Hand-over after the visit to the school-toy distributor

They want a motorised dragon robot that a child of eight or older builds from a construction kit and then sets rolling across the floor. It should look as if claws pull it along, and its head must nod as it goes. No remote control or steering. They expect to sell 40,000 kits a year.

**What the child does**
- Pushes it together and takes it apart by hand, with no joint needing more than 50 N. Only the battery door may need a tool.
- Chooses forward, stop or reverse on the robot itself.

**What it must do**
- Run at 0.3 to 0.7 m/s on hard indoor floors, and climb a 1 in 10 ramp.
- Nod through at least 20 degrees, between 0.5 and 1.5 times a second.
- Run on 3 V from household cells at about 1.2 W, for 4 hours a set.

**Limits**
- Built up, with the head anywhere in its nod: 260 mm long, 180 mm wide, 180 mm high.
- 320 g with cells.

**What it must join**
The pieces must combine with the customer's classroom sets. Those have holes on a 10 mm pitch, 7.6 mm in bore, with a mouth 8.4 mm wide and 0.9 mm deep at each face. Their beams are 9.8 mm thick.

**Safety**
EN 71-1 and EN IEC 62115 apply. The customer has had trouble with two things in particular: cells put in the wrong way round, and toys left switched on while jammed against a wall. Neither may do harm.

**Cost**
No more than 12 euros from the factory without cells, with tooling spread over three years.

**Design reasoning**

**What the floor asks of the motor**

I start with the ramp. At the full 320 g, a 1 in 10 slope pulls back with 0.32 × 9.81 × 0.1 = 0.31 N. With wheels of 44 mm radius that is 14 mN m at the axle. The head weighs roughly 50 g, so lifting it on a 10 mm crank takes about 5 mN m, or 7 with its overhang. Geared two to one, that is under 4 mN m at the wheels. I need about 18 mN m, plus rolling friction.

A size 130 motor gives 7,500 rpm and 3.3 mN m at stall on 3 V. To stay under 0.7 m/s the wheels may turn at no more than 151 rpm, so the reduction must be at least 50 to 1. I take 55.5, which gives 135 rpm and 0.62 m/s free. At stall the wheels get 3.3 × 55.5 × 0.65 × 0.9 = 107 mN m, allowing for losses inside and outside the box. Thirty per cent of that, 32 mN m, is what I let it give continuously.

A worm would do most of the reduction in one step. At about 40% efficiency it leaves 3.3 × 55.5 × 0.4 × 0.9 × 0.3 = 20 mN m, and rolling friction would eat the rest. So I use spur gears: 10:29, 10:29 and 10:33 in the box, then 20:40 outside where the child sees them turn.

The cells follow from the running time: 1.2 W at 3 V is 0.4 A, and four hours is 1.6 Ah. AAA cells hold about 1.1 Ah, so it takes two AA cells in series.

**Claws that still roll**

Three pointed legs on each side would look right and ride badly. Between tips 120 degrees apart the axle would drop 44 × (1 − cos 60°) = 22 mm. I bend each claw into a blade that follows the rim for 89 degrees. Over the remaining 31 degree gap the axle sinks by less than 2 mm. The two wheels stand 30 degrees apart, so their gaps hardly meet.

A second driven axle would mean six more claws and two more hubs. Instead the body leans back 9 degrees onto one free wheel at the tail, which is simply another of the 20-tooth gears.

**The chassis and the nod**

The motor box fills 5 × 9 × 3 steps of the grid: 50.2 × 90.2 × 29.8 mm, with sockets in its top and four sides. The motor lies across the front and the cells lie lengthwise behind it. A nine-hole rail on each side carries the wheel axle 15 mm ahead of the box; the right one also passes the motor's output axle, 30 mm behind that. Module 1 gears of 20 and 40 teeth have 30 mm centres, so they mesh wherever two shafts sit three holes apart. The 7.3 mm axles turn directly in the 7.6 mm holes. Ball bearings would only add cost at 6 N of tooth load (60 mN m on a 10 mm radius).

A small gear on the wheel axle drives a 40-tooth crank gear at half speed, 67 rpm. Its pin, at 10 mm throw, pushes a 40 mm link against a 50 mm lever pivoted above the box. Over a full turn the lever swings 23 degrees. I could fix the head straight to the lever, with three joints fewer, but the snout would then retrace one arc. Carrying it on a parallelogram with 20 mm sides keeps the same pitch and sends the snout round a loop about 10 mm wide. A jam at mid-stroke loads the link with about 107 × 2 / 10 = 21 N; near the ends of the stroke it can be more. That jam may be a child's finger, and a toy that has stopped hot can start again while a hand is in it. Before release, see-through guards must keep fingers out of the outer gears, crank and link, and the gaps that close as the head nods must be made so that they can't pinch; this will cost mouldings and some grams. The model still lacks these guards, and still has gaps at the head that can pinch.

The bend between head and lever is 54 degrees and the back slopes at 22. Straight beams do not give those angles, so the neck and back frames are mouldings of their own.

**Joints for small hands**

Every fixing pin is a slit acetal tube, moulded 0.15 mm over its hole so that it grips. Where it must hold, a bead 0.15 mm high opens behind the hole. The bead's flanks are shallow, 17 degrees going in and 21 coming out. I estimate 27 to 32 N to insert and 31 to 44 N to pull. Pins that only locate something another pin or an axle already holds have no bead. Turning pins are 7.3 mm in one beam and gripping size in the next.

**Materials and moulds**

At 40,000 kits a year everything plastic is injection moulded. Beams, shells and box are ABS, for stiffness and colour. Pins, axles and outer gears are acetal, which springs and slides. Inside the box, nylon stepped gears run between an acetal pinion and an acetal output gear, so that unlike plastics rub in two of the three meshes; the middle one, nylon on nylon, relies on grease. Beams part on their middle plane, with 0.6 degrees of draft each way and triangular pockets between the holes to keep the walls even.

The cost aim settles several shapes. One lattice shell serves as both head and back, which saves the mould for a second large shell. Plain beams need no slides. Even so, there are 37 different mouldings before the guards, and that is where the money goes.

The hardest-worked tooth is on the last pinion in the box. At stall it carries 60 / 8.25 = 7.3 N on a 2 mm face. With a form factor of 0.3 that is 7.3 / (2 × 0.5 × 0.3) = 24 N/mm², about half of what moist nylon bears. Continuous running is under a third of that. There is no slipping clutch, so before release the tooth must also be worked out for nylon warmed by a jam and for a wheel twisted by hand.

**Cells, switch and a jammed toy**

At each plus end two shoulders stand 6.6 mm apart. A cell's 5.5 mm pip passes between them to the contact; a flat end cannot, so a reversed cell stays dead. Coil springs at the minus ends press with about 4.7 N on the longest cell. The contacts are plated steel. A bridge joins the cells at one end of the well, and the two single contacts at the other are soldered directly into a small board with a two-pole forward-off-reverse switch and a 0.5 A resettable fuse, which isn't drawn yet. Two leads go to the motor through a keyed plug, between posts on the roof of the cell well.

A jammed motor draws 0.7 to 1 A, which may not trip that fuse. A thermal cut-out glued to the motor therefore opens at 70 °C. It resets itself, so a toy left jammed will try again.

**Putting it together**

In the factory the motor drops into its cradle and the gears slide in from the side, two of them onto steel pins. A plate closes the train, then the board and slider go in, and the top housing goes on with four screws. The child adds rails, axle, gears and wheels, then the tail, back and linkage, and the head last. The battery door hooks in on two tabs and has one captive screw.

**Check against the brief**

- Size: met before the guards. About 230 of 260 mm long with the snout furthest forward, 161 of 180 mm wide, 160 of 180 mm high with the head up.
- Mass: 275 g estimated without the guards, which leaves 45 g for them; to be weighed.
- Speed: 0.62 m/s free and about 0.5 m/s at 0.4 A by calculation; to be tested.
- Ramp: 18 of 32 mN m on average, and for a moment about 18 + 1.6 × 12 = 37 of 107, as one wheel climbs over a claw's edge 12 mm ahead of the axle. Rolling friction and grip of ABS on the floor are to be tested.
- Nod: 23 degrees, met; 1.1 a second free, less under load, met by calculation.
- 3 V: met. 1.2 W and 4 hours: to be tested.
- 50 N by hand: to be tested. The pull estimate of 44 N a pin leaves little room. Two pins at once take up to 2 × 44 = 88 N, a miss, so a piece on two or four pins must be worked on and off one pin at a time; if children can't, the beads must be lower.
- Tools only for the door; forward, stop and reverse: met. Classroom holes: 10 mm pitch, 8.4 mm mouth and 9.8 mm beam as asked, but the mouth keeps its full width for only 0.5 of its 0.9 mm depth, and the 7.6 mm bore narrows to 7.5 inside; to be tried with the customer's pins, and cut wider if they bind.
- Reversed cells: blocked by shape, to be tested with cells from several makers. Jamming and both standards: not met while fingers can reach the gears, the linkage and the head's closing gaps; to be tested once they can't.
- Cost: not costed; moulds, parts and labour must be priced against the 12 euros before release. The shared shell, the gear reused as tail wheel, plain bearings and slide-free beams serve it.

Some weak spots stay open. The curved tail and the rod beside the back hang by friction alone, and so does the left end of the cross beam on the box; all three need beaded pins, and the blind sockets in the tail and the box's top must be opened for the beads. About 2 × 31 × 4.9 / 40 = 7.6 N under the tail wheel unsnaps the rear rod from the box, so the rod needs a brace. An outer gear comes off its axle at an estimated 19 N; if that happens in play, its lock must be stiffer. In reverse, a hard start may lift the tail: I put the centre of mass about 30 mm behind the axle, so the weight holds it down with 2.7 × 30 = 81 mN m against 107 at stall. That centre must move back to 107 / 2.7 = 40 mm, or the start be softened.

design.py (build123d, millimetres) builds the pieces and their assembly, and ends with product, the parts list, where each made piece names the folder of its shop programs. Its other words: bodies: what moves as one, the first standing still; joins: how the copies of a body hold; joints: a tree, each at 0 in the pose drawn; holds_by: the pair that keeps a setting, or hand, or load; stops: copies that meet at the end of a range; loops: pins that close a linkage; couples: gears, screws, belts and cables; rolls: how it runs on the floor; springs: their two ends; cables: drawn only; order: each copy with the way it comes from, and how far; show: about six seconds of the product at work; along: threaded on before the wire is fixed; wobbles: wheels off centre; yearly: how many are made in a year; spec: the ratings, loads, sizes and flows of such a product; turn: leaves its place by turning; drives: what moves each axis. Part 1 of 3:

FILE: design.py
"""Rolling Dragon-Bot: a one-motor robot, pushed together from the pieces of a construction kit."""
import functools
from math import acos, asin, atan2, cos, degrees, dist, hypot, pi, radians, sin, tan

from build123d import *


# ---- The kit's standard: every beam, socket, pin and axle keeps to it
PITCH = 10
GAP = 0.1                       # each face stands this far inside its grid line
BEAM = PITCH - 2 * GAP
HALF = BEAM / 2
BORE = 7.6
MOUTH, MOUTH_DEPTH = 8.4, 0.9   # counterbore that takes a pin's collar or bead; its floor is a cone of 45 degrees, and leads the pin in
COLLAR = 8.2
SEAT = GAP + MOUTH_DEPTH        # from a grid line to the foot of that cone
CONE, COLLAR_LAND = (MOUTH - BORE) / 2, SEAT - (COLLAR - BORE) / 2
SPRING = 0.15                   # a slit pin is moulded this much over its hole, and closes as it goes in
GRIP = BORE + SPRING
BEAD, BEAD_RAMP = 0.15, 0.4     # stands over a pin's shank, and opens behind the hole; its flanks are shallow, for a child's hand
PLAY = 0.2                      # of keyed fits, and beside what turns
FREE = BORE - 0.3               # pins and axles that turn
PIN_BORE, PIN_SLIT, SHORT_PIN_BORE = 5.6, 2.2, 5   # the slit lets a bead close to the hole's size
LEAD_IN = 0.4
DRAFT = 0.6
SLOPE = tan(radians(DRAFT))
WEB_POCKET = [(-1.8, 3.8), (0, 1.9), (1.8, 3.8)]   # cored triangle between two holes; it leaves a full wall round it
WEB = 1.4                       # left between the pockets of the two faces
LONG_LAND, SHORT_LAND, PLAIN_END = PITCH - SEAT, 4, 4.6   # from the grid plane to a pin's bead, and to the end of one without
JOINT_PIN_LENGTH = 2 * PITCH - GAP
SOCKET_DEPTH, LONG_SOCKET, BEAD_WINDOW = 5.1, 9.9, (1.2, 8.3)
PLUG_HOLE = 4.4
PLUG_HEAD, PLUG_HEAD_HEIGHT, PLUG_SHANK, PLUG_TIP, PLUG_PRONGS = 9.6, 1.8, 10.1, 7.8, 4.25
PLUG_GRIP, PLUG_SLIT = 6.3, (1.2, 6.5)   # from the shoulder to the barb; width and depth of the slit
BARB, BARB_WIDTH, BARB_RAMP, BARB_LENGTH = 4.9, 3, 0.45, 1.5   # narrow, so that it passes the hole when the prongs close by 0.33
AXLE_PLUG_KEY, AXLE_PLUG_ARM, AXLE_PLUG_SLIT = 4.8, 2.5, (1, 9.1)   # its cross slides in the gear's, and the slit runs on through it to a round end
AXLE_PLUG_BEAD, AXLE_PLUG_BEAD_LENGTH = 3.1, 1.2                    # across the two arms that the slit parts, behind the gear's hub
WASHER = (9.6, 1.8)
CROSS_ARM, CROSS_CORE = 2.4, 3.9
LOCK, LOCK_BORE, LOCK_WIDTH, LOCK_SLIT = 9.1, 6.7, 1.6, 1.6   # split ring that keeps a gear on its axle; it opens to 9.7 and lets go at about 19 N
WHEEL_AXLE_END, MOTOR_AXLE_ENDS, MOTOR_AXLE_COLLAR = 50, (19, 43.6), (24.6, 25.6)   # from the robot's middle

# ---- Outer gears, hub and claws
MODULE = 1
LARGE_TEETH, SMALL_TEETH = 40, 20
GEAR_WIDTH, SMALL_WIDTH, SPUR_WIDTH = 8, 7.6, 4.4
GEAR_HUB, SMALL_RECESS = 5, 10.4       # length of the cross bore, and the room for a lock in front of it
LARGE_BEVEL, SMALL_BEVEL = 0.8, 0.72   # the teeth run on down a bevel to this scale
GEAR_CENTRES = MODULE * (LARGE_TEETH + SMALL_TEETH) / 2
HUB_FLAT = 14
HUB_PEG, HUB_PEG_LENGTH = 7.6, 6.5
HUB_CATCH, HUB_BARB, CLAW_TONGUE = (15.6, 17.3), 0.3, (4.2, 8)   # a barb behind each peg, and the claw's tongue that snaps over it
CLAW_WALLS, CLAW_FLOOR, CLAW_DRAFT = (1.9, 1.8, 1.3, 1.3), 2.2, 1.6   # walls of arm, heel, step and blade
CLAW_RADIUS = 44.2
# Sections of a claw: outer edge, then inner edge, each as (along the rim, from the axle, inboard face, outboard face)
CLAW_ARM = [((-HALF, 14.1, -HALF, HALF), (HALF, 14.1, -HALF, HALF)), ((-HALF, 24.2, -HALF, HALF), (HALF, 24.2, -HALF, HALF)),
            ((-13, 32.5, 1.8, 17.5), (-0.5, 29.7, 3, 12.5)), ((-20.8, 40.2, 10.6, 24.6), (-5.7, 35.1, 12.5, 22.8))]
CLAW_HEEL = [CLAW_ARM[-1], ((-12.5, 42.5, 14.8, 26.2), (-2.8, 35.6, 14.1, 23.9)), ((-4.5, 43.6, 17.8, 27.3), (0.1, 35.9, 15.5, 25.1)),
             ((3, 44, 20.1, 28.3), (3, 36, 16.8, 26.4))]
CLAW_BLADE = [((6.3, 43.8, 21, 31.2), (6.2, 36, 18.2, 29.4)), ((14.4, 41.8, 23, 31.8), (12.6, 34.6, 20.8, 30.6)),
              ((23.7, 37.3, 24.9, 32.2), (20.5, 31.4, 23.6, 31.5)), ((32.3, 30.2, 26.2, 32.4), (28.5, 26, 25.8, 32.2)),
              ((39.6, 21.2, 26.9, 32.5), (36.3, 19, 27, 32.5))]
CLAW_TIP = ((39.6, 19.6, 27.3, 32.2), (37.8, 18.4, 27.3, 32.2))
CLAW_ROWS = CLAW_ARM + CLAW_HEEL[1:] + CLAW_BLADE
CLAW_STRETCHES = [CLAW_ARM[1:], CLAW_HEEL, [CLAW_HEEL[-1], CLAW_BLADE[0]], CLAW_BLADE]
CLAW_RIBS, CLAW_RIB = (1, 2, 3, 6, 8.7, 9.7, 11), 1.6   # their places are counted in sections

# ---- Lattice shell: x across, y from snout to horns, z up from the beams that carry it
SHELL_WALL = 1.5
SHELL_FOOT = HALF + 2 * GAP
SHELL_CORNERS = dict(
    c0=(0, -3.2, SHELL_FOOT), c1=(0, -2.8, 6.3), c2=(0, 5, 7.8), c3=(0, 15, 10.6), c4=(0, 31, 17), c5=(0, 38, 22.2), c6=(0, 61, 26.2), c7=(0, 79, 25.1), c8=(0, 89, 22.5),
    d1=(2.4, 5.4, 8.9), d2=(6, 3.5, 8.4), d3=(6, 15, 10.8), d4=(5.5, 32, 17.2), d5=(4.2, 38, 22.2), d6=(3.8, 61, 26.2), d7=(2.5, 79, 25.1),
    e4=(9.3, 28, 15.8), e5=(8.4, 40, 21.2), e6=(8.1, 56, 24.6), e7=(9.6, 64.5, 24.4), e8=(7.4, 79, 23),
    f5=(12.5, 43, 21.4), f6=(12.4, 58, 25), f7=(11.9, 64.5, 25.5), f8=(9.8, 78, 24.2), f9=(6.5, 88.2, 22.6),
    g5=(17.5, 45, 19.5), g6=(18.5, 59, 22.4), g7=(16, 69, 23.4), g8=(11.5, 84.8, 20.5), h4=(20.8, 32, 13.6), h5=(29.8, 59.5, 14.2),
    r1=(7.6, -2.8, 6.3), r2=(12, 14, 9.8), r3=(13.2, 19, 11.8), r4=(17, 22.5, 11.6), r5=(23.2, 28.6, 10.3), r6=(33, 59.7, 11.2), r7=(22.3, 75.8, 15.2),
    b1=(9, -3.2, SHELL_FOOT), b2=(13.4, 13.5, SHELL_FOOT), b3=(14.6, 17.5, SHELL_FOOT), b4=(18.5, 21.3, SHELL_FOOT), b5=(24.4, 27.5, SHELL_FOOT),
    b6=(34.4, 60.3, SHELL_FOOT), b7=(21.6, 80.5, SHELL_FOOT))
SHELL_FACETS = [facet.split() for facet in (
    "c0 b1 r1, c0 r1 c1, c1 r1 c2, c2 r1 d1, d1 r1 d2, c2 d1 c3, d1 d3 c3, d1 d2 d3, c3 d3 d4, c3 d4 c4, c4 d4 d5, c4 d5 c5, c5 d5 d6, c5 d6 c6, c6 d6 d7, c6 d7 c7,"
    "r1 r2 d2, d2 r2 d3, d3 r2 r3, d3 r3 e4, d3 e4 d4, e4 r3 r4, e4 r4 h4, r4 r5 h4, d4 e4 e5, d4 e5 d5, e4 h4 f5, e4 f5 e5,"
    "d5 e5 e6, d5 e6 d6, d6 e6 e7, d6 e7 e8, d6 e8 d7, e5 f5 f6, e5 f6 e6, e6 f6 f7, e6 f7 e7, e7 f7 f8, e7 f8 e8, e8 f8 f9, c7 d7 c8, d7 e8 c8, e8 f9 c8,"
    "f5 h4 g5, f5 g5 g6, f5 g6 f6, f6 g6 g7, f6 g7 f7, f7 g7 f8, f8 g7 g8, f8 g8 f9, g5 h4 h5, g5 h5 g6, g6 h5 r7, g6 r7 g7, g7 r7 g8, h4 r5 r6, h4 r6 h5, h5 r6 r7,"
    "r1 b1 b2, r1 b2 r2, r2 b2 b3, r2 b3 r3, r3 b3 b4, r3 b4 r4, r4 b4 b5, r4 b5 r5, r5 b5 b6, r5 b6 r6, r6 b6 b7, r6 b7 r7, r7 b7 g8").split(",")]
SHELL_RIM = "c0 b1 b2 b3 b4 b5 b6 b7 g8 f9 c8".split()
SHELL_OPEN_RIM = SHELL_RIM[-4:]
SHELL_RISE = Plane(SHELL_CORNERS["b6"], z_dir=(0, -0.14, 1))   # the rim lifts off the foot behind its widest corner
SHELL_WINDOWS = [
    [(0, 14.2), (5.7, 31.7), (4.1, 37.8), (-4.1, 37.8), (-5.7, 31.7)],
    [(7.9, 55.8), (8.2, 40.8), (15.5, 26.2), (21.1, 32.1), (12.7, 43.3), (12.6, 57.8)],
    [(9, 27.2), (4.2, 11), (3.6, 6.6), (5.8, 3), (11.5, 19.8)],
    [(17.3, 45.5), (23.5, 38.1), (24.9, 42.3), (21.5, 47)],
    [(16.6, 66.4), (18.8, 58.2), (27.1, 49.4), (30.2, 59.8)],
    [(12.4, 80.2), (15.2, 71.5), (20.8, 74), (19.3, 76.9)],
    [(0, 77.3), (3, 77.3), (9.4, 75.8), (7.7, 86), (8.8, 86.6), (9.5, 95), (-9.5, 95), (-8.8, 86.6), (-7.7, 86), (-9.4, 75.8), (-3, 77.3)]]
TUBE, TUBE_MOUTH = 10.4, 8.3
SHELL_SEAT = PITCH / 2 + SHORT_LAND   # an anchor pin's bead opens over this step
# Sockets: x, y, height of the top, its fall across and its rise along the shell, height of the pin's seat
SHELL_SOCKETS = [(0, 10, 9.9, 0, 0.15, 7.5), (0, 50, 23.4, 0, 0.17, SHELL_SEAT), (0, 70, 24.6, 0, -0.06, SHELL_SEAT),
                 *[(side * 20, 50, 19.9, side * 0.62, 0.12, SHELL_SEAT) for side in (1, -1)], *[(side * 20, 70, 19.7, side * 0.8, -0.4, SHELL_SEAT) for side in (1, -1)]]
SHELL_PINS = (50, 70)
SHELL_RIB_Y, SHELL_RIB_FOOT, SHELL_RIB_TOP, SHELL_RIB = 50, 11, 19.5, 1.4

# ---- Linkage, in the side view of the level chassis: y backward and z upward from the wheel axle
WHEEL_ANGLE = -7.5
RIGHT_WHEEL_ANGLE = WHEEL_ANGLE + 90
CRANK_AXIS = (-GEAR_CENTRES, 0)
OUTPUT_AXIS = (GEAR_CENTRES, 0)
NECK_AXIS = (20, 30)
CRANK_THROW, LINK_LENGTH, LEVER_LENGTH, PARALLELOGRAM = PITCH, 4 * PITCH, 5 * PITCH, 2 * PITCH
NECK_BEND = 54                      # between the head's axis and the lever
NECK_TOP_HOLE = (51, -10)
CREST_DROP = 16                     # of the neck frame's last pitch, which ends in the hole before the crest's socket
FANG_ANGLE, CREST_ANGLE = -127.5, -32
BACK_ANGLE, BACK_ORIGIN = -21.7, (104, 14.3)
BACK_FEET, NECK_PINS = (50, 80), (30, 40)   # the back frame stands on the first, and carries the neck's pivot by the second
RAIL_START, RAIL_PINS = -10, (20, 70)
SUPPORT_START, TAIL_START = -40, 115
TAIL_BEND, TAIL_LEAD = 17.5, 2.5    # the tail's quarter circle, and the straight at each end of it
TAIL_WHEEL = (3 * PITCH, -PITCH)    # from the rear rod's face
ARM_X, ARM_FOOT = -PITCH, 6.6       # the arm that carries the tail's gear
ARM_PINS = (ARM_X, ARM_X - PITCH)

# ---- Motor box, in the chassis' coordinates
BOX_WIDTH, BOX_LENGTH, BOX_MIDDLE = 50.2, 90.2, 60
BOX_TOP, BOX_BOTTOM, BOX_WALL, BOX_CORNER, BOX_BLEND = 14.9, -14.9, 1.8, 1.2, 0.5
FLOOR, CEILING = BOX_BOTTOM + BOX_WALL, BOX_TOP - BOX_WALL
BOX_SIDE, BOX_FRONT, BOX_REAR = 25, 15, 105      # grid planes of its faces
SOCKET_BOSS = 10.6
TOP_SOCKETS = [*[(20, y) for y in range(20, 101, 20)], (-20, 20), (-20, 60), (10, 20), (-10, 20), (0, 40)]
FOOT_SOCKETS = [(-PITCH, y) for y in BACK_FEET]  # open below, for a bead
FRONT_SOCKETS, REAR_SOCKETS = (-10, 10), (0, 20)
SCREW, SCREW_LENGTH, SCREW_PILOT, SCREW_CLEAR, SCREW_RECESS, SCREW_BOSS = 2.2, 9.5, 1.85, 2.4, 4.7, 4.4
SCREW_SEAT, SCREW_STEP = FLOOR + 0.3, FLOOR + 1.7

# ---- Gear train; pairs are places across the box
FINE_MODULE, PINION_TEETH, STEP_TEETH, OUTPUT_TEETH, PINION_SHIFT = 0.5, 10, 29, 33, 0.3    # 27.8 to 1
OUTPUT_FACES, SECOND_FACES, FIRST_FACES = (-19.9, -17.9), (-17.2, -15.4), (-14.7, -13.1)    # the wheels, 0.7 apart
GEAR_ROOM, GEAR_FLOAT, PINION_OVERHANG = (-20.85, -12.75), 0.15, 0.5                        # the stepped gears' ends, and their play at each
GEAR_PIN, GEAR_PIN_LENGTH, GEAR_PIN_TIGHT, STEP_BORE, STEP_SLEEVE = 2, 12, 0.02, 2.1, 3.8
GATE_NOTCH = (1.4, 0.6)                                                                     # sinks a stepped gear's gate under its thrust face
OUTPUT_HUB, OUTPUT_HUB_LENGTH, OUTPUT_SOCKET, OUTPUT_THRUST = 9.6, 4.5, 5.6, 11.4
OUTPUT_STUB, OUTPUT_SHOULDER, STUB_PLAY, STUB_RIB = 3, 5.4, 0.15, (-17.5, -15.8)            # the output gear's inner bearing and thrust face
JOURNAL = OUTPUT_HUB + PLAY
GEAR_PLATE, INNER_RIB = (-23, GEAR_ROOM[0] - GEAR_FLOAT), (GEAR_ROOM[1], -9.7)              # they hold the ends of the gear pins, and the box's wall backs the plate
PLATE_STOP = 3                                                                              # height of the ledge on the floor that the plate is pressed home against
MOTOR_AXIS, MOTOR_X, MOTOR_REACH, MOTOR_PINION = (31.5, -3), -5.6, 9.5, 5                   # the pinion is pressed on flush with the shaft's end
MOTOR_CAN, MOTOR_FLATS, MOTOR_LENGTH, MOTOR_NOSE, MOTOR_TAIL, MOTOR_SHAFT, MOTOR_TAGS = 20.1, 15.1, 25, 6.15, 10, 2, 3.5   # size 130
MOTOR_SADDLES = (MOTOR_X + 1.6, MOTOR_X + 20)
PINION_TIGHT = 0.04   # under the shaft's size; its knurl, 2.2 over the crests, bites in and carries the torque, but is drawn plain
CUT_OUT, CUT_OUT_X, CUT_OUT_LEGS = (13.5, 5.4, 2.4), 4, 1.5                                 # lies on the can's rear flat

# ---- Cell well, door, board and switch
WELL_X, WELL_Y, WELL_TOP, WELL_WALL = (-11, 18.6), (42.8, 98.7), 2.5, 1.2                   # takes two IEC LR6 (AA) cells, 49.2 to 50.5 long
WELL_MIDDLE, ROOF = sum(WELL_X) / 2, WELL_TOP + WELL_WALL
WELL_ENDS = tuple(y + side * (WELL_TOP - BOX_BOTTOM) * SLOPE for y, side in zip(WELL_Y, (1, -1)))   # under the roof, where the contacts lie against them
WELL_RIBS, SCOOP, SCOOP_X = (62, 79.5), 14, -23.2                                           # a fingertip's room beside the first cell's plus end
CELL, CELL_LENGTH, CELL_Z, CELL_PITCH = 14.3, 50.3, -5.9, 14.6
CELL_X = (WELL_MIDDLE - CELL_PITCH / 2, WELL_MIDDLE + CELL_PITCH / 2)
STRIP, CONTACT_WIDTH, CONTACT_TAIL, CONTACT_SLOT, DIMPLE = 0.3, 9, (1.2, 2.2), 0.6, (2, 0.8)
SHOULDER, SHOULDER_GAP = 1.7, 6.4   # a cell's pip, 5.5 across and 1 high, passes between them to a contact 0.8 behind; its flat end doesn't
CELL_SPRING, CELL_SPRING_WIRE, CELL_SPRING_COILS, CELL_SPRING_FREE = 4.6, 0.4, 4, 9         # 4.7 N on the longest cell, 3.6 N on the shortest
CELL_SPRING_FITTED = WELL_ENDS[1] - WELL_ENDS[0] - 2 * STRIP - DIMPLE[1] - CELL_LENGTH
FLOOR_SCREWS, ROOF_SCREWS, DOOR_SCREW = [(0, 20.5), (-18, 58)], [(WELL_MIDDLE, 56), (WELL_MIDDLE, 74)], (-16.5, 72)
DOOR_THICK, DOOR_PLAY, DOOR_EAR, DOOR_TABS, DOOR_TAB = 1.5, 0.25, 9, (56, 86), 6
CAPTIVE, CAPTIVE_LENGTH, CAPTIVE_THREAD, CAPTIVE_NECK, CAPTIVE_HEAD = 2.5, 10, 3.5, 1.8, (5, 2.1)   # the door's M2.5 screw, with a reduced shank
DOOR_LIP, INSERT, INSERT_LENGTH = 2.1, 3.5, 4                                               # the thread is wound through the lip once, and stays behind it
DOOR_SEAT = BOX_BOTTOM + CAPTIVE_HEAD[1] + 0.3
DOOR_STEP, DOOR_BOSS_TOP = DOOR_SEAT + 1.4, DOOR_SEAT + CAPTIVE_LENGTH + GAP
BOARD, BOARD_AT = (35, 17, 1.2), (-3, 92, 6)
BOARD_PEGS, BOARD_HOLE = [(-7.5, 3.5), (6, -5)], 2.2
CELL_PADS, CELL_PAD_HOLE = [(x - BOARD_AT[0], WELL_ENDS[1] - STRIP / 2 - BOARD_AT[1]) for x in CELL_X], 1.5
JST_SOCKET, JST_PLUG, JST_AT, JST_PITCH, JST_HOLE = (5.9, 7.6, 4.8), (4.7, 6.8, 3.4), (13, -2.25), 2, 0.75   # JST PH, two poles, for the motor
JST_PINS, JST_MOUTH, JST_DEPTH, JST_TIGHT = [(JST_AT[0] + side * JST_PITCH / 2, JST_AT[1]) for side in (-1, 1)], 6.25, 4.8, 0.04
SWITCH, SWITCH_AT, SWITCH_TRAVEL, SWITCH_LEVER, SWITCH_HOLE = (12, 5.5, 4), (-13.7, -1), 3, 2, 0.9   # its lever points to the right wall
SWITCH_PINS = [(SWITCH_AT[0] + 1.5 * j, SWITCH_AT[1] + SWITCH_TRAVEL * i) for j in (-1, 1) for i in (-1, 0, 1)]
SLIDER_KNOB, SLIDER_REACH, SLIDER_PLATE, SLIDER_X = 4, 6.5, (17, 6, 1.4), -22.9
SLIDER_WINDOW = (SLIDER_KNOB + 2 * SWITCH_TRAVEL + 4 * PLAY, SLIDER_KNOB + 2 * PLAY)        # the switch reaches its own stops first
SLIDER_Y, SLIDER_Z = BOARD_AT[1] + SWITCH_AT[1], BOARD_AT[2] + BOARD[2] + SWITCH[2] / 2
SWITCH_FACE = BOARD_AT[0] + SWITCH_AT[0] - SWITCH[1] / 2
LEAD, LEAD_X, LEAD_GUIDES = 0.8, 17.4, (52, 64)                                             # the motor's leads run between posts on the roof

# ---- Across the robot: the backs of the outer gears and of the crank's pair, the hubs, the axle locks
GEAR_X, CRANK_X = BOX_SIDE + PITCH + GAP, HALF - GEAR_WIDTH
HUB_X = GEAR_X + GEAR_WIDTH + HALF
LOCK_X = GEAR_X + GEAR_HUB + GAP + LOCK_WIDTH / 2
TAIL_AXLE_X = ARM_X - PITCH / 2 - BOX_SIDE   # the tail's gear sits on the same axle as the motor's, with the arm for a rail
UP = (Align.CENTER, Align.CENTER, Align.MIN)
DOWN = (Align.CENTER, Align.CENTER, Align.MAX)


def step(point, length, angle):
    return point[0] + length * cos(radians(angle)), point[1] + length * sin(radians(angle))


def bearing(a, b):
    return degrees(atan2(b[1] - a[1], b[0] - a[0]))


def knee(a, from_a, b, from_b, side):
    """The point at given distances from a and b, left (1) or right (-1) of the line between them."""
    span = dist(a, b)
    return step(a, from_a, bearing(a, b) + side * degrees(acos((from_a ** 2 + span ** 2 - from_b ** 2) / (2 * from_a * span))))


def meshed(axis, teeth, angle, other_axis, other_teeth, near=0):
    """The angle, closest to near, at which the other gear's teeth fall into this one's gaps."""
    line, tooth = bearing(axis, other_axis), 360 / other_teeth
    exact = line + 180 + (180 - (angle - line) * teeth) / other_teeth
    return exact + tooth * round((near - exact) / tooth)


TAIL_AXIS = (TAIL_START + TAIL_WHEEL[0], TAIL_WHEEL[1])
LEAN = degrees(asin((CLAW_RADIUS - MODULE * (SMALL_TEETH / 2 + 1)) / hypot(*TAIL_AXIS))) + bearing((0, 0), TAIL_AXIS)   # it leans back onto the tail gear
CRANK_ANGLE = meshed((0, 0), SMALL_TEETH, WHEEL_ANGLE, CRANK_AXIS, LARGE_TEETH, near=80)
CRANK_PIN = step(CRANK_AXIS, CRANK_THROW, CRANK_ANGLE)
LINK_PIN = knee(CRANK_PIN, LINK_LENGTH, NECK_AXIS, LEVER_LENGTH, 1)
LINK_ANGLE, LEVER_ANGLE = bearing(CRANK_PIN, LINK_PIN), bearing(NECK_AXIS, LINK_PIN)
CHEEK_FOOT = step(LINK_PIN, -PARALLELOGRAM, LEVER_ANGLE)
LINK_TOP, CHEEK_TOP = step(LINK_PIN, PARALLELOGRAM, LINK_ANGLE), step(CHEEK_FOOT, PARALLELOGRAM, LINK_ANGLE)
HEAD_ANGLE = LEVER_ANGLE - 180 + NECK_BEND
HEAD_ORIGIN = step(step(LINK_TOP, -NECK_TOP_HOLE[0], HEAD_ANGLE), -NECK_TOP_HOLE[1], HEAD_ANGLE + 90)
NECK_SLOPE = [step(NECK_TOP_HOLE, k * PITCH, -NECK_BEND) for k in range(3)]
NECK_LAST_HOLE = step(NECK_SLOPE[-1], PITCH, -CREST_DROP)
CREST_FACE, CREST_LINE = step(NECK_LAST_HOLE, 1.5 * PITCH, 0)

STEP_CENTRES, OUTPUT_CENTRES = FINE_MODULE * (PINION_TEETH + STEP_TEETH) / 2, FINE_MODULE * (PINION_TEETH + OUTPUT_TEETH) / 2
SECOND_AXIS = step(OUTPUT_AXIS, OUTPUT_CENTRES, 27)                          # its wheel passes the motor's pinion by 0.6
FIRST_AXIS = knee(MOTOR_AXIS, STEP_CENTRES, SECOND_AXIS, STEP_CENTRES, -1)   # its pinion passes the output's wheel by 0.4
OUTPUT_ANGLE = meshed((0, 0), LARGE_TEETH, RIGHT_WHEEL_ANGLE, OUTPUT_AXIS, SMALL_TEETH)
SECOND_ANGLE = meshed(OUTPUT_AXIS, OUTPUT_TEETH, OUTPUT_ANGLE, SECOND_AXIS, PINION_TEETH)
FIRST_ANGLE = meshed(SECOND_AXIS, STEP_TEETH, SECOND_ANGLE, FIRST_AXIS, PINION_TEETH)
ROTOR_ANGLE = meshed(FIRST_AXIS, STEP_TEETH, FIRST_ANGLE, MOTOR_AXIS, PINION_TEETH)


# ---- Features that the pieces share
def level(z):
    return Plane.XY.offset(z)


def outline(points, plane=Plane.XY):
    with BuildSketch(plane) as sketch:
        Polygon(*points, align=None)
    return sketch.sketch


def turned(points):
    """A body of revolution about Z from (radius, z) points."""
    with BuildPart() as body:
        revolve(outline(points, Plane.XZ), Axis.Z)
    return body.part


def rib(x, y, z0, z1):
    """A drafted block that grows from z0 to z1, up or down."""
    with BuildPart() as body:
        with BuildSketch(level(z0)):
            with Locations((sum(x) / 2, sum(y) / 2)):
                Rectangle(abs(x[1] - x[0]), abs(y[1] - y[0]))
        extrude(amount=z1 - z0, taper=DRAFT)
    return body.part


def post(diameter, z0, z1, draft=DRAFT):
    """A drafted round boss or core that grows from z0 to z1, up or down."""
    return turned([(0, z0), (diameter / 2, z0), (diameter / 2 - abs(z1 - z0) * tan(radians(draft)), z1), (0, z1)])


def tapered(diameter, depth):
    """The radius of a hole, or of the pin that fits it, at a depth under the grid plane: both have the same draft."""
    return diameter / 2 - (depth - SEAT) * SLOPE


@functools.cache
def pin_hole():
    """The kit's through hole, counterbored at both ends and drafted toward its middle."""
    half = [(0, HALF + 1), (tapered(MOUTH, GAP - 1), HALF + 1), (MOUTH / 2, HALF - MOUTH_DEPTH + CONE), (BORE / 2, HALF - MOUTH_DEPTH)]
    return turned([*half, (tapered(BORE, PITCH / 2), 0), *[(r, -z) for r, z in half[::-1]]])


@functools.cache
def socket(depth=SOCKET_DEPTH):
    """The kit's blind hole, down from a grid plane at z = 0."""
    return turned([(0, 1), (tapered(MOUTH, -1), 1), (MOUTH / 2, CONE - SEAT), (BORE / 2, -SEAT), (tapered(BORE, depth), -depth), (0, -depth)])


def end_socket(point, way):
    """Where a socket opens in the edge of a flat piece, facing out; its X lies across the piece."""
    return Plane(point, x_dir=(0, 0, 1), z_dir=way)


def snap_socket(land):
    """A socket with a window across its end, in which a pin's bead opens."""
    with BuildPart() as cut:
        add(socket(land))
        with BuildSketch(Plane.YZ):
            with Locations((0, -land - BEAD_WINDOW[0] / 2)):
                Rectangle(*BEAD_WINDOW[::-1])
        extrude(amount=PITCH / 2, both=True, taper=-DRAFT)
    return cut.part


def web_pockets(holes, turns=(0, 180)):
    """The cored triangles between neighbouring holes, on both faces."""
    depth = HALF - WEB / 2
    with BuildPart() as pockets:
        for z, down in ((HALF, -depth), (-HALF, depth)):
            with BuildSketch(level(z)):
                for a, b in zip(holes, holes[1:]):
                    with Locations(*[Pos((a[0] + b[0]) / 2, (a[1] + b[1]) / 2) * Rot(Z=bearing(a, b) + turn) for turn in turns]):
                        Polygon(*WEB_POCKET, align=None)
            extrude(amount=down, taper=DRAFT)
    return pockets.part


def row(count):
    return [(k * PITCH, 0) for k in range(count)]


def cross(diameter, arm, core, plane=Plane.XY):
    """The section of a cross axle, or of its bore."""
    with BuildSketch(plane) as section:
        Rectangle(2 * diameter, arm)
        Rectangle(arm, 2 * diameter)
        Circle(diameter / 2, mode=Mode.INTERSECT)
        Circle(core / 2)
    return section.sketch


def cross_bore(z, flare=0):
    """Slides on a cross axle and is keyed by its arms; its core is a plug's hole."""
    return cross(FREE + PLAY + flare, CROSS_ARM + PLAY + flare, PLUG_HOLE + flare, level(z))


def toothed(module, teeth, z=0, shift=0, size=1):
    """An involute gear's outline, 20 degrees, with a tooth on +X and 0.16 modules of backlash in a pair."""
    pitch, angle = module * teeth / 2, radians(20)
    base, root, tip = pitch * cos(angle), pitch + module * (shift - 1.25), pitch + module * min(1 + shift, 1.15)
    half = (pi / 2 + 2 * shift * tan(angle) - 0.08) / teeth + tan(angle) - angle
    start = max(base, root)
    radii = [start + (tip - start) * f for f in (0, 0.15, 0.4, 0.7, 1)]
    flank = [(r, half - tan(acos(base / r)) + acos(base / r)) for r in radii]
    foot = [(root, flank[0][1])] if start - root > 0.1 * module else []
    point = lambda r, a: Vector(size * r * cos(a), size * r * sin(a), z)
    edges = []
    for k in range(teeth):
        middle = 2 * pi * k / teeth
        rise, fall = ([point(r, middle + side * a) for r, a in foot + flank] for side in (-1, 1))
        for side in (rise, fall):
            edges += [Edge.make_line(*side[:2])] * len(foot) + [Edge.make_spline(side[len(foot):])]
        r, a = (foot + flank)[0]
        edges += [Edge.make_line(rise[-1], fall[-1]), Edge.make_line(fall[0], point(r, middle + 2 * pi / teeth - a))]
    face = Face(Wire(edges))
    return face if face.normal_at().Z > 0 else -face


@functools.cache
def bevelled_teeth(teeth, width, bevel):
    """Spur teeth that run on down a bevel, so that the kit's gears also mesh at right angles."""
    with BuildPart() as blank:
        extrude(toothed(MODULE, teeth), SPUR_WIDTH)
        loft([toothed(MODULE, teeth, SPUR_WIDTH), toothed(MODULE, teeth, width, size=bevel)], ruled=True)
    return blank.part


def groove(inner, outer, z0, z1, draft=1):
    """A drafted ring that is cored from z0 to z1."""
    lean = abs(z1 - z0) * tan(radians(draft))
    return turned([(inner, z0), (outer, z0), (outer - lean, z1), (inner + lean, z1)])


# ---- Beams and frames: holes along Z, the first at the origin
def straight_beam(count, rounded):
    length = (count - 1) * PITCH
    with BuildPart() as beam:
        with BuildSketch():
            with Locations((length / 2, 0)):
                SlotOverall(length + BEAM, BEAM) if rounded else Rectangle(length + BEAM, BEAM)
        extrude(amount=HALF, both=True, taper=DRAFT)
        with Locations(*row(count)):
            add(pin_hole(), mode=Mode.SUBTRACT)
        add(web_pockets(row(count)), mode=Mode.SUBTRACT)
    return beam.part


def make_rail():
    return straight_beam(9, rounded=False)


def make_rod():
    return straight_beam(5, rounded=False)


def make_short_rod():
    return straight_beam(3, rounded=False)


def make_long_beam():
    return straight_beam(7, rounded=True)


def make_short_beam():
    return straight_beam(3, rounded=True)


def make_tail():
    """A quarter circle of beam with a socket in each end; it starts at the origin along +X and bends toward -Y."""
    wall, reach = 1.2, TAIL_LEAD + TAIL_BEND
    centre, solid_end = (TAIL_LEAD, -TAIL_BEND), SOCKET_DEPTH + wall - TAIL_LEAD
    with BuildSketch() as pockets:
        with Locations(centre):
            Circle(TAIL_BEND + HALF - wall)
            Circle(TAIL_BEND - HALF + wall, mode=Mode.SUBTRACT)
            Rectangle(4 * reach, wall, rotation=45, mode=Mode.SUBTRACT)
        with Locations(Pos(*centre) * Pos(solid_end, solid_end)):
            Rectangle(reach, reach, align=Align.MIN, mode=Mode.INTERSECT)
    with BuildPart() as tail:
        with BuildSketch():
            with BuildLine():
                start = Line((GAP, 0), (TAIL_LEAD, 0))
                bend = JernArc(start @ 1, start % 1, TAIL_BEND, -90)
                Line(bend @ 1, (reach, GAP - reach))
            trace(line_width=BEAM)
        extrude(amount=HALF, both=True, taper=DRAFT)
        for side in (1, -1):
            extrude(Pos(Z=side * HALF) * pockets.sketch, HALF - WEB / 2, dir=(0, 0, -side), taper=DRAFT, mode=Mode.SUBTRACT)
        with Locations(Plane((0, 0, 0), z_dir=(-1, 0, 0)), Plane((reach, -reach, 0), z_dir=(0, -1, 0))):
            add(socket(), mode=Mode.SUBTRACT)
    return tail.part


def make_dual_rod():
    """Three holes along Z, and two along Y between them."""
    panel, panel_depth = 7.4, 2
    with BuildPart() as panels:
        for side in (1, -1):
            with BuildSketch(Plane.XZ.offset(side * HALF)):
                Rectangle(panel, panel)
            extrude(amount=-side * panel_depth)
        Cylinder(HALF - GAP, BEAM, mode=Mode.SUBTRACT)
    with BuildPart() as rod:
        with BuildSketch():
            with Locations((2 * PITCH, 0)):
                Rectangle(4 * PITCH + BEAM, BEAM)
        extrude(amount=HALF, both=True, taper=DRAFT)
        with Locations(*row(5)[::2]):
            add(pin_hole(), mode=Mode.SUBTRACT)
            add(panels.part, mode=Mode.SUBTRACT)
        with Locations(*row(5)[1::2]):
            add(pin_hole(), rotation=(90, 0, 0), mode=Mode.SUBTRACT)
    return rod.part


def make_crank_support():
    """A five-hole rod with a socket in a sixth pitch, by which it is pinned to the box's front."""
    holes, length = row(5), BOX_FRONT - SUPPORT_START
    with BuildPart() as support:
        extrude(outline([(-HALF, -HALF), (length - GAP, -HALF), (length - GAP, HALF), (-HALF, HALF)]), HALF, both=True, taper=DRAFT)
        add(web_pockets(holes), mode=Mode.SUBTRACT)
        with Locations(*holes):
            add(pin_hole(), mode=Mode.SUBTRACT)
        with Locations(Plane.YZ.offset(length)):
            add(socket(LONG_SOCKET), mode=Mode.SUBTRACT)
    return support.part


ARM_SOCKETS = [end_socket((0, 0, x - ARM_X), (-1, 0, 0)) for x in ARM_PINS]


def make_tail_arm():
    """Snaps on the rear rod by its end and by an ear; the tail's axle turns in its last hole. X and Y are the chassis' y and z."""
    start, tall = ARM_FOOT - 1, HALF + 2 * PLAY
    angle = bearing((start, 0), TAIL_WHEEL)
    holes = [step(TAIL_WHEEL, -k * PITCH, angle) for k in range(2)]
    root = [(start, side * HALF / cos(radians(angle))) for side in (1, -1)]
    with BuildSketch() as beam:
        Polygon(*root, *[step(TAIL_WHEEL, HALF, angle + turn) for turn in (-90, 90)], align=None)
        with Locations(TAIL_WHEEL):
            Circle(HALF)
    with BuildSketch() as pocket:
        Polygon(*[(x, (x - start) * tan(radians(angle)) + side * 3.9) for x, side in ((ARM_FOOT + GAP, 1), (ARM_FOOT + GAP, -1), (16, -1), (18, 1))], align=None)
        with Locations(holes[-1]):
            Circle(HALF + GAP, mode=Mode.SUBTRACT)
    with BuildPart() as arm:
        extrude(beam.sketch, HALF, both=True, taper=DRAFT)
        for side in (1, -1):
            add(rib((GAP, ARM_FOOT), (-tall, tall), 0, side * HALF))
        add(rib((2 * GAP, SHORT_LAND), (GAP - tall, tall - GAP), -HALF, -PITCH - tall))
        with Locations(*holes):
            add(pin_hole(), mode=Mode.SUBTRACT)
        add(web_pockets(holes), mode=Mode.SUBTRACT)
        for side in (1, -1):
            extrude(Pos(Z=side * HALF) * pocket.sketch, HALF - WEB / 2, dir=(0, 0, -side), taper=DRAFT, mode=Mode.SUBTRACT)
        for mouth, hole in zip(ARM_SOCKETS, (snap_socket(SHORT_LAND), socket())):
            with Locations(mouth):
                add(hole, mode=Mode.SUBTRACT)
    return arm.part


CREST_SOCKET = end_socket((CREST_FACE, CREST_LINE, 0), (1, 0, 0))


def make_neck_frame():
    """The head's backbone, a bent beam with its holes a pitch apart: the jaws pin to its top, link and cheek to its slope, the crest to its end."""
    top = [(x, 0) for x in range(20, 51, PITCH)]
    path = [(top[0][0] - HALF, 0), top[-1], NECK_SLOPE[0], NECK_SLOPE[-1], NECK_LAST_HOLE, (CREST_FACE - GAP, CREST_LINE)]
    ways = [bearing(a, b) for a, b in zip(path, path[1:])]
    left, right = ([step(point, HALF / cos(radians(after - before) / 2), (before + after) / 2 + side) for point, before, after in zip(path, ways[:1] + ways, ways + ways[-1:])] for side in (90, -90))
    with BuildPart() as frame:
        extrude(outline(right + left[::-1]), HALF, both=True, taper=DRAFT)
        with Locations(CREST_SOCKET):
            add(snap_socket(LONG_LAND), mode=Mode.SUBTRACT)
        with Locations(*top, *NECK_SLOPE, NECK_LAST_HOLE):
            add(pin_hole(), mode=Mode.SUBTRACT)
        for holes in (top, NECK_SLOPE):
            add(web_pockets(holes), mode=Mode.SUBTRACT)
    return frame.part


def on_back(along, up=0):
    """A point of the back shell's side view, from its snout."""
    return step(step(BACK_ORIGIN, -along, BACK_ANGLE), up, BACK_ANGLE + 90)


FRAME_SOCKETS = [end_socket((y, BOX_TOP + GAP, 0), (0, -1, 0)) for y in BACK_FEET]
LUG_HOLES, LUG_SEAT = [(y, NECK_AXIS[1]) for y in NECK_PINS], SHORT_LAND - PITCH / 2


def make_back_frame():
    """Snaps on the motor box with two pins; a sloping row of holes carries the back, and two open sockets the neck's pivot. X and Y are the chassis' y and z."""
    slope = [on_back(s) for s in range(40, 71, PITCH)]
    sole, toe, heel, front = BOX_TOP + 2 * GAP, BACK_FEET[0] - HALF - PLAY, BACK_FEET[1] + HALF + PLAY, NECK_PINS[0] - HALF
    line = lambda y, up: (y, BACK_ORIGIN[1] + (y - BACK_ORIGIN[0]) * tan(radians(BACK_ANGLE)) + up / cos(radians(BACK_ANGLE)))
    under, over = NECK_AXIS[1] - TUBE / 2, NECK_AXIS[1] + TUBE / 2
    edge = [(front, over), (front, under), (toe, under), (toe, sole), (heel, sole), line(heel, HALF), on_back(70 + HALF, HALF), (on_back(70 + HALF, -HALF)[0] - 1, over)]
    wall, between = 1.6, (BACK_FEET[0] + HALF + PLAY, BACK_FEET[1] - HALF - PLAY)
    window = [(between[0], sole + wall), (between[1], sole + wall), line(between[1], HALF - wall), on_back(40 - PITCH / 2, HALF - wall), on_back(40 - PITCH / 2, -HALF), line(between[0], -HALF)]
    over_toe = [(toe + 1, under + wall), (between[0] - wall, under + wall), line(between[0] - wall, -HALF - 0.6), line(toe + 1, -HALF - 0.6)]
    with BuildPart() as frame:
        extrude(outline(edge), HALF, both=True, taper=DRAFT)
        for opening in (window, over_toe):
            extrude(outline(opening), PITCH, both=True, taper=-DRAFT, mode=Mode.SUBTRACT)
        with Locations(*FRAME_SOCKETS):
            add(snap_socket(LONG_LAND), mode=Mode.SUBTRACT)
        with Locations(*slope):
            add(pin_hole(), mode=Mode.SUBTRACT)
        with Locations(*[Plane((*hole, -PITCH / 2), z_dir=(0, 0, -1)) for hole in LUG_HOLES]):
            add(socket(SHORT_LAND), mode=Mode.SUBTRACT)
        with Locations(*LUG_HOLES):
            add(post(TUBE_MOUTH - GAP, LUG_SEAT, PITCH / 2, -DRAFT), mode=Mode.SUBTRACT)
        for holes in (slope, LUG_HOLES):
            add(web_pockets(holes), mode=Mode.SUBTRACT)
    return frame.part


# ---- Pins and axles, along Z
def beaded_end(land):
    """From the collar outward: a bead that opens behind a hole of this length, and pulls out again over its ramp."""
    return [(GRIP / 2, SEAT), (GRIP / 2, land), (GRIP / 2 + BEAD, land + BEAD_RAMP), (GRIP / 2, land + MOUTH_DEPTH)]


def plain_end():
    """From the collar outward: it grips by its spring alone, in a blind socket or in half a hole."""
    return [(GRIP / 2, SEAT), (tapered(GRIP, SHORT_LAND), SHORT_LAND), (tapered(GRIP, PLAIN_END) - LEAD_IN, PLAIN_END)]


def pin_core(length, bore=PIN_BORE):
    """The bore of a pin, from its middle to one end."""
    return post(bore, 0, length, -DRAFT)


def collared_pin(upper, lower, bore=PIN_BORE):
    """A slit tube that springs against the holes on both sides of a grid plane."""
    with BuildPart() as pin:
        halves = [[(0, end[-1][1]), *end[::-1], (COLLAR / 2, COLLAR_LAND)] for end in (upper, lower)]
        add(turned([*halves[0], *[(r, -z) for r, z in halves[1][::-1]]]))
        for end in (PITCH, -PITCH):
            add(pin_core(end, bore), mode=Mode.SUBTRACT)
            add(rib((0, COLLAR), (-PIN_SLIT / 2 - GAP, PIN_SLIT / 2 + GAP), end, 0), mode=Mode.SUBTRACT)
    return pin.part


def make_connector_pin():
    """Snaps through two beams."""
    return collared_pin(beaded_end(LONG_LAND), beaded_end(LONG_LAND))


def make_anchor_pin():
    """Snaps through a beam, and into an open socket."""
    return collared_pin(beaded_end(LONG_LAND), beaded_end(SHORT_LAND))


def make_socket_pin():
    """Snaps through a beam, and grips in a blind socket."""
    return collared_pin(beaded_end(LONG_LAND), plain_end())


def make_short_pin():
    """Locates what another pin or an axle holds on."""
    return collared_pin(plain_end(), plain_end(), SHORT_PIN_BORE)


def joint_pin_bore():
    return post(PIN_BORE - 0.2, 0, -JOINT_PIN_LENGTH, -DRAFT)


def make_joint_pin():
    """Its head lies in the counterbore of the piece that turns on it, and its slit end snaps through the next."""
    with BuildPart() as pin:
        add(turned([(0, 0), (COLLAR / 2, 0), (COLLAR / 2, GAP - COLLAR_LAND), (FREE / 2, -SEAT), (FREE / 2, -PITCH - SEAT + LEAD_IN),
                    *[(r, -PITCH - z) for r, z in beaded_end(LONG_LAND)], (0, -JOINT_PIN_LENGTH)]))
        add(joint_pin_bore(), mode=Mode.SUBTRACT)
        with Locations((HALF, 0, -2)):
            Box(BEAM, PIN_SLIT, JOINT_PIN_LENGTH, align=DOWN, mode=Mode.SUBTRACT)
    return pin.part


def plug_bore():
    """Cores a plug's head and shank."""
    return post(5.2, PLUG_HEAD_HEIGHT, 1.5 - PLUG_SHANK)


def plug(shank, slit, barb_width=BARB_WIDTH):
    """A head, a shank that turns in a beam's hole, and two prongs whose barbs snap through a gear and pull out again over a ramp."""
    r, end = PLUG_PRONGS / 2, -shank - PLUG_TIP
    catch = end + BARB_LENGTH
    with BuildPart() as barbs:
        add(turned([(0, catch), (r, catch), (BARB / 2, catch - BARB_RAMP), (r - 0.1, end), (0, end)]))
        Box(barb_width, PITCH, -2 * end, mode=Mode.INTERSECT)
    with BuildPart() as body:
        add(turned([(0, PLUG_HEAD_HEIGHT), (PLUG_HEAD / 2, PLUG_HEAD_HEIGHT), (PLUG_HEAD / 2, 0), (FREE / 2, 0), (FREE / 2, LEAD_IN - shank), (FREE / 2 - LEAD_IN, -shank),
                    (r, -shank), (r, end + LEAD_IN), (r - LEAD_IN, end), (0, end)]))
        add(plug_bore(), mode=Mode.SUBTRACT)
        fillet(body.edges().filter_by(GeomType.CIRCLE).group_by(Axis.Z)[-1].sort_by(SortBy.RADIUS)[-1], 0.6)
        add(barbs.part)
        with Locations((0, 0, end)):
            Box(PLUG_HEAD, *slit, align=UP, mode=Mode.SUBTRACT)
    return body.part


def make_shaft_plug():
    return plug(PLUG_SHANK, PLUG_SLIT)


def make_axle_plug():
    """The crank's axle: its shank also passes a washer. A split cross carries the gear, and beads on two of its arms snap behind the hub; the tip's barbs pass freely."""
    shank, half = PLUG_SHANK + WASHER[1], AXLE_PLUG_ARM / 2
    catch = -shank - GEAR_HUB - GAP
    section = lambda z, less=0: cross(FREE - less, AXLE_PLUG_ARM - less, PLUG_PRONGS - less, level(z - shank))
    bead = [(half, -shank), (half, catch), (AXLE_PLUG_BEAD / 2, catch - BARB_RAMP), (half, catch - AXLE_PLUG_BEAD_LENGTH)]
    with BuildPart() as key:
        extrude(outline([*bead, *[(-y, z) for y, z in bead[::-1]]], Plane.YZ), FREE, both=True)
        Cylinder(FREE / 2, shank + PLUG_TIP, align=DOWN, mode=Mode.INTERSECT)
        loft([section(LEAD_IN), section(LEAD_IN - AXLE_PLUG_KEY), section(-AXLE_PLUG_KEY, LEAD_IN)], ruled=True)
        with Locations((0, 0, -shank - PLUG_TIP)):
            Box(PLUG_HEAD, *AXLE_PLUG_SLIT, align=UP, mode=Mode.SUBTRACT)
    with BuildPart() as axle:
        add(plug(shank, AXLE_PLUG_SLIT, CROSS_ARM))
        add(key.part)
        with Locations((0, 0, AXLE_PLUG_SLIT[1] - shank - PLUG_TIP)):
            Cylinder(AXLE_PLUG_SLIT[0] / 2, PLUG_HEAD, rotation=(0, 90, 0), mode=Mode.SUBTRACT)
    return axle.part


def make_washer():
    with BuildPart() as washer:
        Cylinder(WASHER[0] / 2, WASHER[1])
        Cylinder(BORE / 2, WASHER[1], mode=Mode.SUBTRACT)
    return washer.part


def lock_groove():
    """Its outer flank is a ramp of 45 degrees, so that a pull on the gear opens the lock and takes both off."""
    floor, (inner, outer) = (LOCK_BORE - GAP) / 2, (LOCK_X - LOCK_WIDTH / 2 - GAP, LOCK_X + LOCK_WIDTH / 2)
    return turned([(floor, inner), (floor + 1, inner), (floor + 1, outer + 1), (floor, outer)])


def cross_axle(ends, collar, collar_ends):
    r, (start, end) = FREE / 2, ends
    with BuildPart() as axle:
        extrude(cross(FREE, CROSS_ARM, CROSS_CORE, level(start)), end - start)
        add(turned([(0, start), (r - 0.6, start), (r + 0.2, start + 1.2), (r + 0.2, end - 1.2), (r - 0.6, end), (0, end)]), mode=Mode.INTERSECT)
        for turn in (0, 180):
            add(lock_groove(), rotation=(turn, 0, 0), mode=Mode.SUBTRACT)
        add(post(collar, *collar_ends, draft=0))
    return axle.part


def make_wheel_axle():
    """A round shoulder keeps the small gear against its washer and the crank support."""
    shoulder = CRANK_X + GEAR_HUB + PLAY
    return cross_axle((-WHEEL_AXLE_END, WHEEL_AXLE_END), FREE - GAP, (shoulder, shoulder + 2))


def make_motor_axle():
    """Its collar lies in the counterbore of the beam that it turns in."""
    return cross_axle(MOTOR_AXLE_ENDS, COLLAR, MOTOR_AXLE_COLLAR)


def make_axle_lock():
    with BuildPart() as lock:
        Cylinder(LOCK / 2, LOCK_WIDTH)
        Cylinder(LOCK_BORE / 2, LOCK_WIDTH, mode=Mode.SUBTRACT)
        with Locations((LOCK / 2, 0)):
            Box(LOCK, LOCK_SLIT, LOCK_WIDTH, mode=Mode.SUBTRACT)
    return lock.part

# ---- Outer gears and wheels: the flat back at z = 0
def make_large_gear():
    web, boss, hub = (2.8, 4.4), 6.6, 9.6
    with BuildPart() as cores:
        add(groove(hub / 2, 16, 0, web[0]))
        add(groove(14.4, 16.8, 0, SPUR_WIDTH))
        add(groove(hub / 2, 13, GEAR_WIDTH, web[1]))
        add(post(hub + 1, GEAR_WIDTH, GEAR_HUB))
        with PolarLocations(CRANK_THROW, 4):
            add(post(boss, web[1], GEAR_WIDTH, 1), mode=Mode.SUBTRACT)
            add(post(boss, web[0], GEAR_WIDTH - PLUG_GRIP, 1), mode=Mode.SUBTRACT)
            Cylinder(PLUG_HOLE / 2, GEAR_WIDTH, align=UP)
        extrude(cross_bore(0), GEAR_WIDTH)
    with BuildPart() as gear:
        add(bevelled_teeth(LARGE_TEETH, GEAR_WIDTH, LARGE_BEVEL))
        add(cores.part, mode=Mode.SUBTRACT)
    return gear.part


def make_small_gear():
    with BuildPart() as cores:
        add(groove(4.9, 7.3, 0, 3))
        add(post(SMALL_RECESS, SMALL_WIDTH, GEAR_HUB, 1))
        extrude(cross_bore(0), SMALL_WIDTH)
    with BuildPart() as gear:
        add(bevelled_teeth(SMALL_TEETH, SMALL_WIDTH, SMALL_BEVEL))
        add(cores.part, mode=Mode.SUBTRACT)
    return gear.part


def octagon(flats, plane):
    with BuildSketch(plane) as section:
        RegularPolygon(flats / 2, 8, major_radius=False, rotation=22.5)
    return section.sketch


def make_hub():
    """Six holes on the grid and six pegs for claws; its middle plane is z = 0."""
    holes = [step((0, 0), PITCH, 60 * k) for k in range(6)]
    corner, land = HUB_FLAT - PITCH * cos(radians(30)), 2.8
    (near, far), back = HUB_CATCH, -HUB_PEG / 2
    with BuildPart() as catch:
        extrude(outline([(near, back + 0.3), (near, back), (near + 0.15, back - HUB_BARB), (near + 0.6, back - HUB_BARB), (far, back + GAP), (far, back + 0.3)], Plane.XZ), 0.8, both=True)
    with BuildPart() as hub:
        with BuildSketch() as body:
            RegularPolygon(HUB_FLAT, 6, major_radius=False)
            fillet(body.vertices(), corner)
        extrude(amount=HALF, both=True, taper=DRAFT)
        for k in range(6):
            way = Vector(*step((0, 0), 1, 30 + 60 * k))
            root = Plane(way * (HUB_FLAT - 1), x_dir=(0, 0, 1), z_dir=way)
            loft([octagon(HUB_PEG - 2 * reach * SLOPE - less, root.offset(1 + reach))
                  for less, reach in ((0, -1), (0, HUB_PEG_LENGTH - LEAD_IN), (2 * LEAD_IN, HUB_PEG_LENGTH))], ruled=True)
        with BuildSketch():
            RegularPolygon(HUB_FLAT + HUB_PEG_LENGTH - GAP, 6, major_radius=False)
        extrude(amount=BEAM, both=True, taper=1, mode=Mode.INTERSECT)
        with Locations(*holes):
            add(pin_hole(), mode=Mode.SUBTRACT)
        extrude(cross_bore(0), land, both=True, mode=Mode.SUBTRACT)
        for side in (1, -1):
            loft([cross_bore(side * land), cross_bore(side * HALF, flare=0.2)], ruled=True, mode=Mode.SUBTRACT)
        with PolarLocations(0, 6, start_angle=30):
            add(catch.part)
            for pocket in ((HUB_FLAT - 0.5, HUB_CATCH[0] - 0.3), (HUB_CATCH[1] + 0.3, HUB_FLAT + 5.2)):
                add(rib(pocket, (-1.4, 1.4), -HALF, 2), mode=Mode.SUBTRACT)   # pegs cored from behind
        add(web_pockets(holes + holes[:1], turns=(180,)), mode=Mode.SUBTRACT)
    return hub.part


def claw_row(place):
    k = min(int(place), len(CLAW_ROWS) - 2)
    return [[a + (b - a) * (place - k) for a, b in zip(p, q)] for p, q in zip(CLAW_ROWS[k], CLAW_ROWS[k + 1])]


def claw_section(edges, walls=None, end=0):
    """A drafted section of the claw, or of the hollow between its walls; end leans it along the claw."""
    outer, inner = (Vector(edge[0], edge[1]) for edge in edges)
    across, lean = (inner - outer).normalized(), tan(radians(CLAW_DRAFT))
    along = Vector(-across.Y, across.X)
    corners = []
    for point, way, wall, (_, _, inboard, outboard) in zip((outer, inner), (across, -across), walls or (0, 0), edges):
        heights = (inboard - 2, outboard - CLAW_FLOOR) if walls else (inboard, outboard)
        corners.append([point + way * (wall + lean * (z - inboard)) + along * (end * lean * (z - edges[0][2])) + Vector(0, 0, z) for z in heights])
    return Face(Wire.make_polygon(corners[0] + corners[1][::-1]))


def claw_hollow():
    """Pockets between ribs in the inboard face."""
    with BuildPart() as hollow:
        for rows, wall in zip(CLAW_STRETCHES, CLAW_WALLS):
            slants = [[abs(sin(radians(bearing(a, b) - bearing(*edges)))) for a, b in zip(before, after)]
                      for before, edges, after in zip(rows[:1] + rows, rows, rows[1:] + rows[-1:])]
            loft([claw_section(edges, [round(wall / slant, 1) for slant in pair]) for edges, pair in zip(rows, slants)])
        for place in CLAW_RIBS:
            outer, inner = claw_row(place)
            with Locations(Pos(outer[0], outer[1]) * Rot(Z=bearing(outer, inner))):
                add(rib((-1, dist(outer[:2], inner[:2]) + 1), (-CLAW_RIB / 2, CLAW_RIB / 2), outer[3] + 1, outer[2] - 4), mode=Mode.SUBTRACT)
    return hollow.part


def claw_socket():
    with BuildPart() as core:
        extrude(octagon(HUB_PEG, Plane.XZ.offset(-HUB_FLAT)), -CLAW_TONGUE[1] - 0.7, taper=DRAFT)
    return core.part


def claw_latch():
    """Two slits and a window make a tongue of the socket's inboard wall."""
    with BuildPart() as cuts:
        for side in (1, -1):
            add(rib((side * CLAW_TONGUE[0] / 2, side * (CLAW_TONGUE[0] / 2 + 1.1)), (HUB_FLAT - 1, HUB_FLAT + CLAW_TONGUE[1]), -HALF - 1, -1.8))
        add(rib((-1, 1), (HUB_CATCH[0] - PLAY, HUB_CATCH[1] + PLAY), -HALF - 1, -3))
    return cuts.part


@functools.cache
def make_left_claw():
    """Its socket points along -Y, toward the axle at the origin; the blade sweeps round toward +X and out along +Z."""
    with BuildPart() as claw:
        loft([claw_section(CLAW_ARM[0], end=1), claw_section(CLAW_ARM[1])])
        for rows in CLAW_STRETCHES:
            loft([claw_section(edges) for edges in rows])
        loft([claw_section(CLAW_BLADE[-1]), claw_section(CLAW_TIP, end=-1)])
        add(claw_hollow(), mode=Mode.SUBTRACT)
        add(claw_socket(), mode=Mode.SUBTRACT)
        add(claw_latch(), mode=Mode.SUBTRACT)
        add(rib((-3.4, 3.4), (15.5, 22.8), HALF + GAP, HALF - 0.3), mode=Mode.SUBTRACT)
    return claw.part


def make_right_claw():
    with BuildPart() as claw:
        add(make_left_claw())
        mirror(about=Plane.YZ, mode=Mode.REPLACE)
    return claw.part


# ---- Lattice shell
def faceted(corners, facets, rim, spread=0):
    """The solid under a faceted surface that is symmetric about x = 0; spread flares its sides."""
    faces = []
    for side in (1, -1):
        point = lambda name: Vector(side * corners[name][0], *corners[name][1:])
        foot = lambda name: Vector(point(name).X * (1 + spread), 40 + (point(name).Y - 40) * (1 + spread), 0)
        polygons = [[point(name) for name in facet] for facet in facets] + [[foot(name) for name in rim]]
        for a, b in zip(rim, rim[1:]):
            polygons += [[point(a), point(b), foot(b)], [point(a), foot(b), foot(a)]]
        faces += [Face(Wire.make_polygon(polygon)) for polygon in polygons]
    return Solid(Shell(faces)).fix()


def shell_room(wall, lip, spread=0):
    """All that lies further than wall under the shell's facets, open at the horns' edge below a land of lip."""
    corners = {}
    for name, corner in SHELL_CORNERS.items():
        normals = []
        for facet in SHELL_FACETS:
            if name in facet:
                a, b, c = (Vector(SHELL_CORNERS[n]) for n in (facet * 2)[facet.index(name):][:3])
                normals.append((b - a).cross(c - a).normalized() * (b - a).get_angle(c - a))
        normal = sum(normals, Vector())
        normal = Vector(normal.X * (corner[0] > 0), normal.Y, normal.Z).normalized()
        corners[name] = tuple(Vector(corner) - normal * wall)
    facets = list(SHELL_FACETS)
    for name in SHELL_OPEN_RIM:
        x, y, z = SHELL_CORNERS[name]
        corners[name] = (*corners[name][:2], min(corners[name][2], z - lip))
        corners[name + "+"] = (x * 1.06, y + 2, corners[name][2])
    for a, b in zip(SHELL_OPEN_RIM, SHELL_OPEN_RIM[1:]):
        facets += [[a, a + "+", b + "+"], [a, b + "+", b]]
    return faceted(corners, facets, SHELL_RIM[:-3] + [name + "+" for name in SHELL_OPEN_RIM], spread)


def shell_rib():
    return rib((-15.8, 15.8), (SHELL_RIB_Y - SHELL_RIB / 2, SHELL_RIB_Y + SHELL_RIB / 2), SHELL_CORNERS["c6"][2], SHELL_RIB_FOOT)


def make_shell():
    with BuildPart() as tubes:
        for x, y, top, fall, rise, seat in SHELL_SOCKETS:
            tube = Pos(x, y) * post(TUBE - 0.4, SHELL_FOOT, top + 6, -1)
            add(tube.split(Plane((x, y, top), z_dir=(fall, -rise, 1)), Keep.BOTTOM))
    with BuildPart() as hollow:
        add(shell_room(SHELL_WALL, 1.3))
        add(shell_rib(), mode=Mode.SUBTRACT)
    with BuildPart() as shell:
        add(faceted(SHELL_CORNERS, SHELL_FACETS, SHELL_RIM))
        add(hollow.part, mode=Mode.SUBTRACT)
        for plane in (level(SHELL_FOOT), SHELL_RISE):
            split(bisect_by=plane, keep=Keep.TOP)
        with BuildSketch():
            for window in SHELL_WINDOWS:
                Polygon(*window, align=None)
            mirror(about=Plane.YZ)
        extrude(amount=3 * PITCH, dir=(0, 0, 1), mode=Mode.SUBTRACT)
        add(tubes.part)
        add(shell_rib().split(level(SHELL_RIB_TOP), Keep.BOTTOM))   # it bridges two windows
        for x, y, top, fall, rise, seat in SHELL_SOCKETS:
            with Locations(Plane((x, y, SHELL_FOOT - GAP), z_dir=(0, 0, -1))):
                add(socket(seat), mode=Mode.SUBTRACT)
            with Locations((x, y)):
                add(post(TUBE_MOUTH, seat, top + 6, -0.5), mode=Mode.SUBTRACT)
    return shell.part


# ---- Motor box
def box_outline(inset, z):
    with BuildSketch(level(z)) as plan:
        with Locations((0, BOX_MIDDLE)):
            RectangleRounded(BOX_WIDTH - 2 * inset, BOX_LENGTH - 2 * inset, max(BOX_CORNER - inset, 0.6))
    return plan.sketch


def wall_sockets():
    """Where the sockets in the four walls open, facing out."""
    return [*[Plane((side * BOX_SIDE, y, 0), z_dir=(side, 0, 0)) for side in (1, -1) for y in RAIL_PINS],
            *[Plane((x, BOX_FRONT, 0), z_dir=(0, -1, 0)) for x in FRONT_SOCKETS], *[Plane((x, BOX_REAR, 0), z_dir=(0, 1, 0)) for x in REAR_SOCKETS]]


def notch(axis, diameter, x, reach):
    """A round-ended slot across x about an axis, drafted open toward the height reach, where its mouth has a lead-in."""
    y, z = axis
    way = 1 if reach > z else -1
    r, wide = diameter / 2, diameter / 2 + abs(reach - z) * SLOPE
    side = [(r, z), (wide, reach - way * LEAD_IN), (wide + 2 * LEAD_IN, reach + way * LEAD_IN)]
    with BuildPart() as slot:
        with BuildSketch(Plane.YZ.offset(x[0])):
            with Locations(axis):
                Circle(r)
            Polygon(*[*[(y + out, at) for out, at in side], *[(y - out, at) for out, at in side[::-1]]][::way], align=None)
        extrude(amount=x[1] - x[0])
    return slot.part


def shaft_hole(axis, diameter, mouth, end):
    """A hole across the box from x = mouth to x = end, with a lead-in."""
    r, depth = diameter / 2, abs(end - mouth)
    with BuildPart() as hole:
        with Locations(Plane((mouth, *axis), z_dir=(end - mouth, 0, 0))):
            add(turned([(0, -0.2), (r + 0.5, -0.2), (r, 0.3), (r, depth), (0, depth)]))
    return hole.part
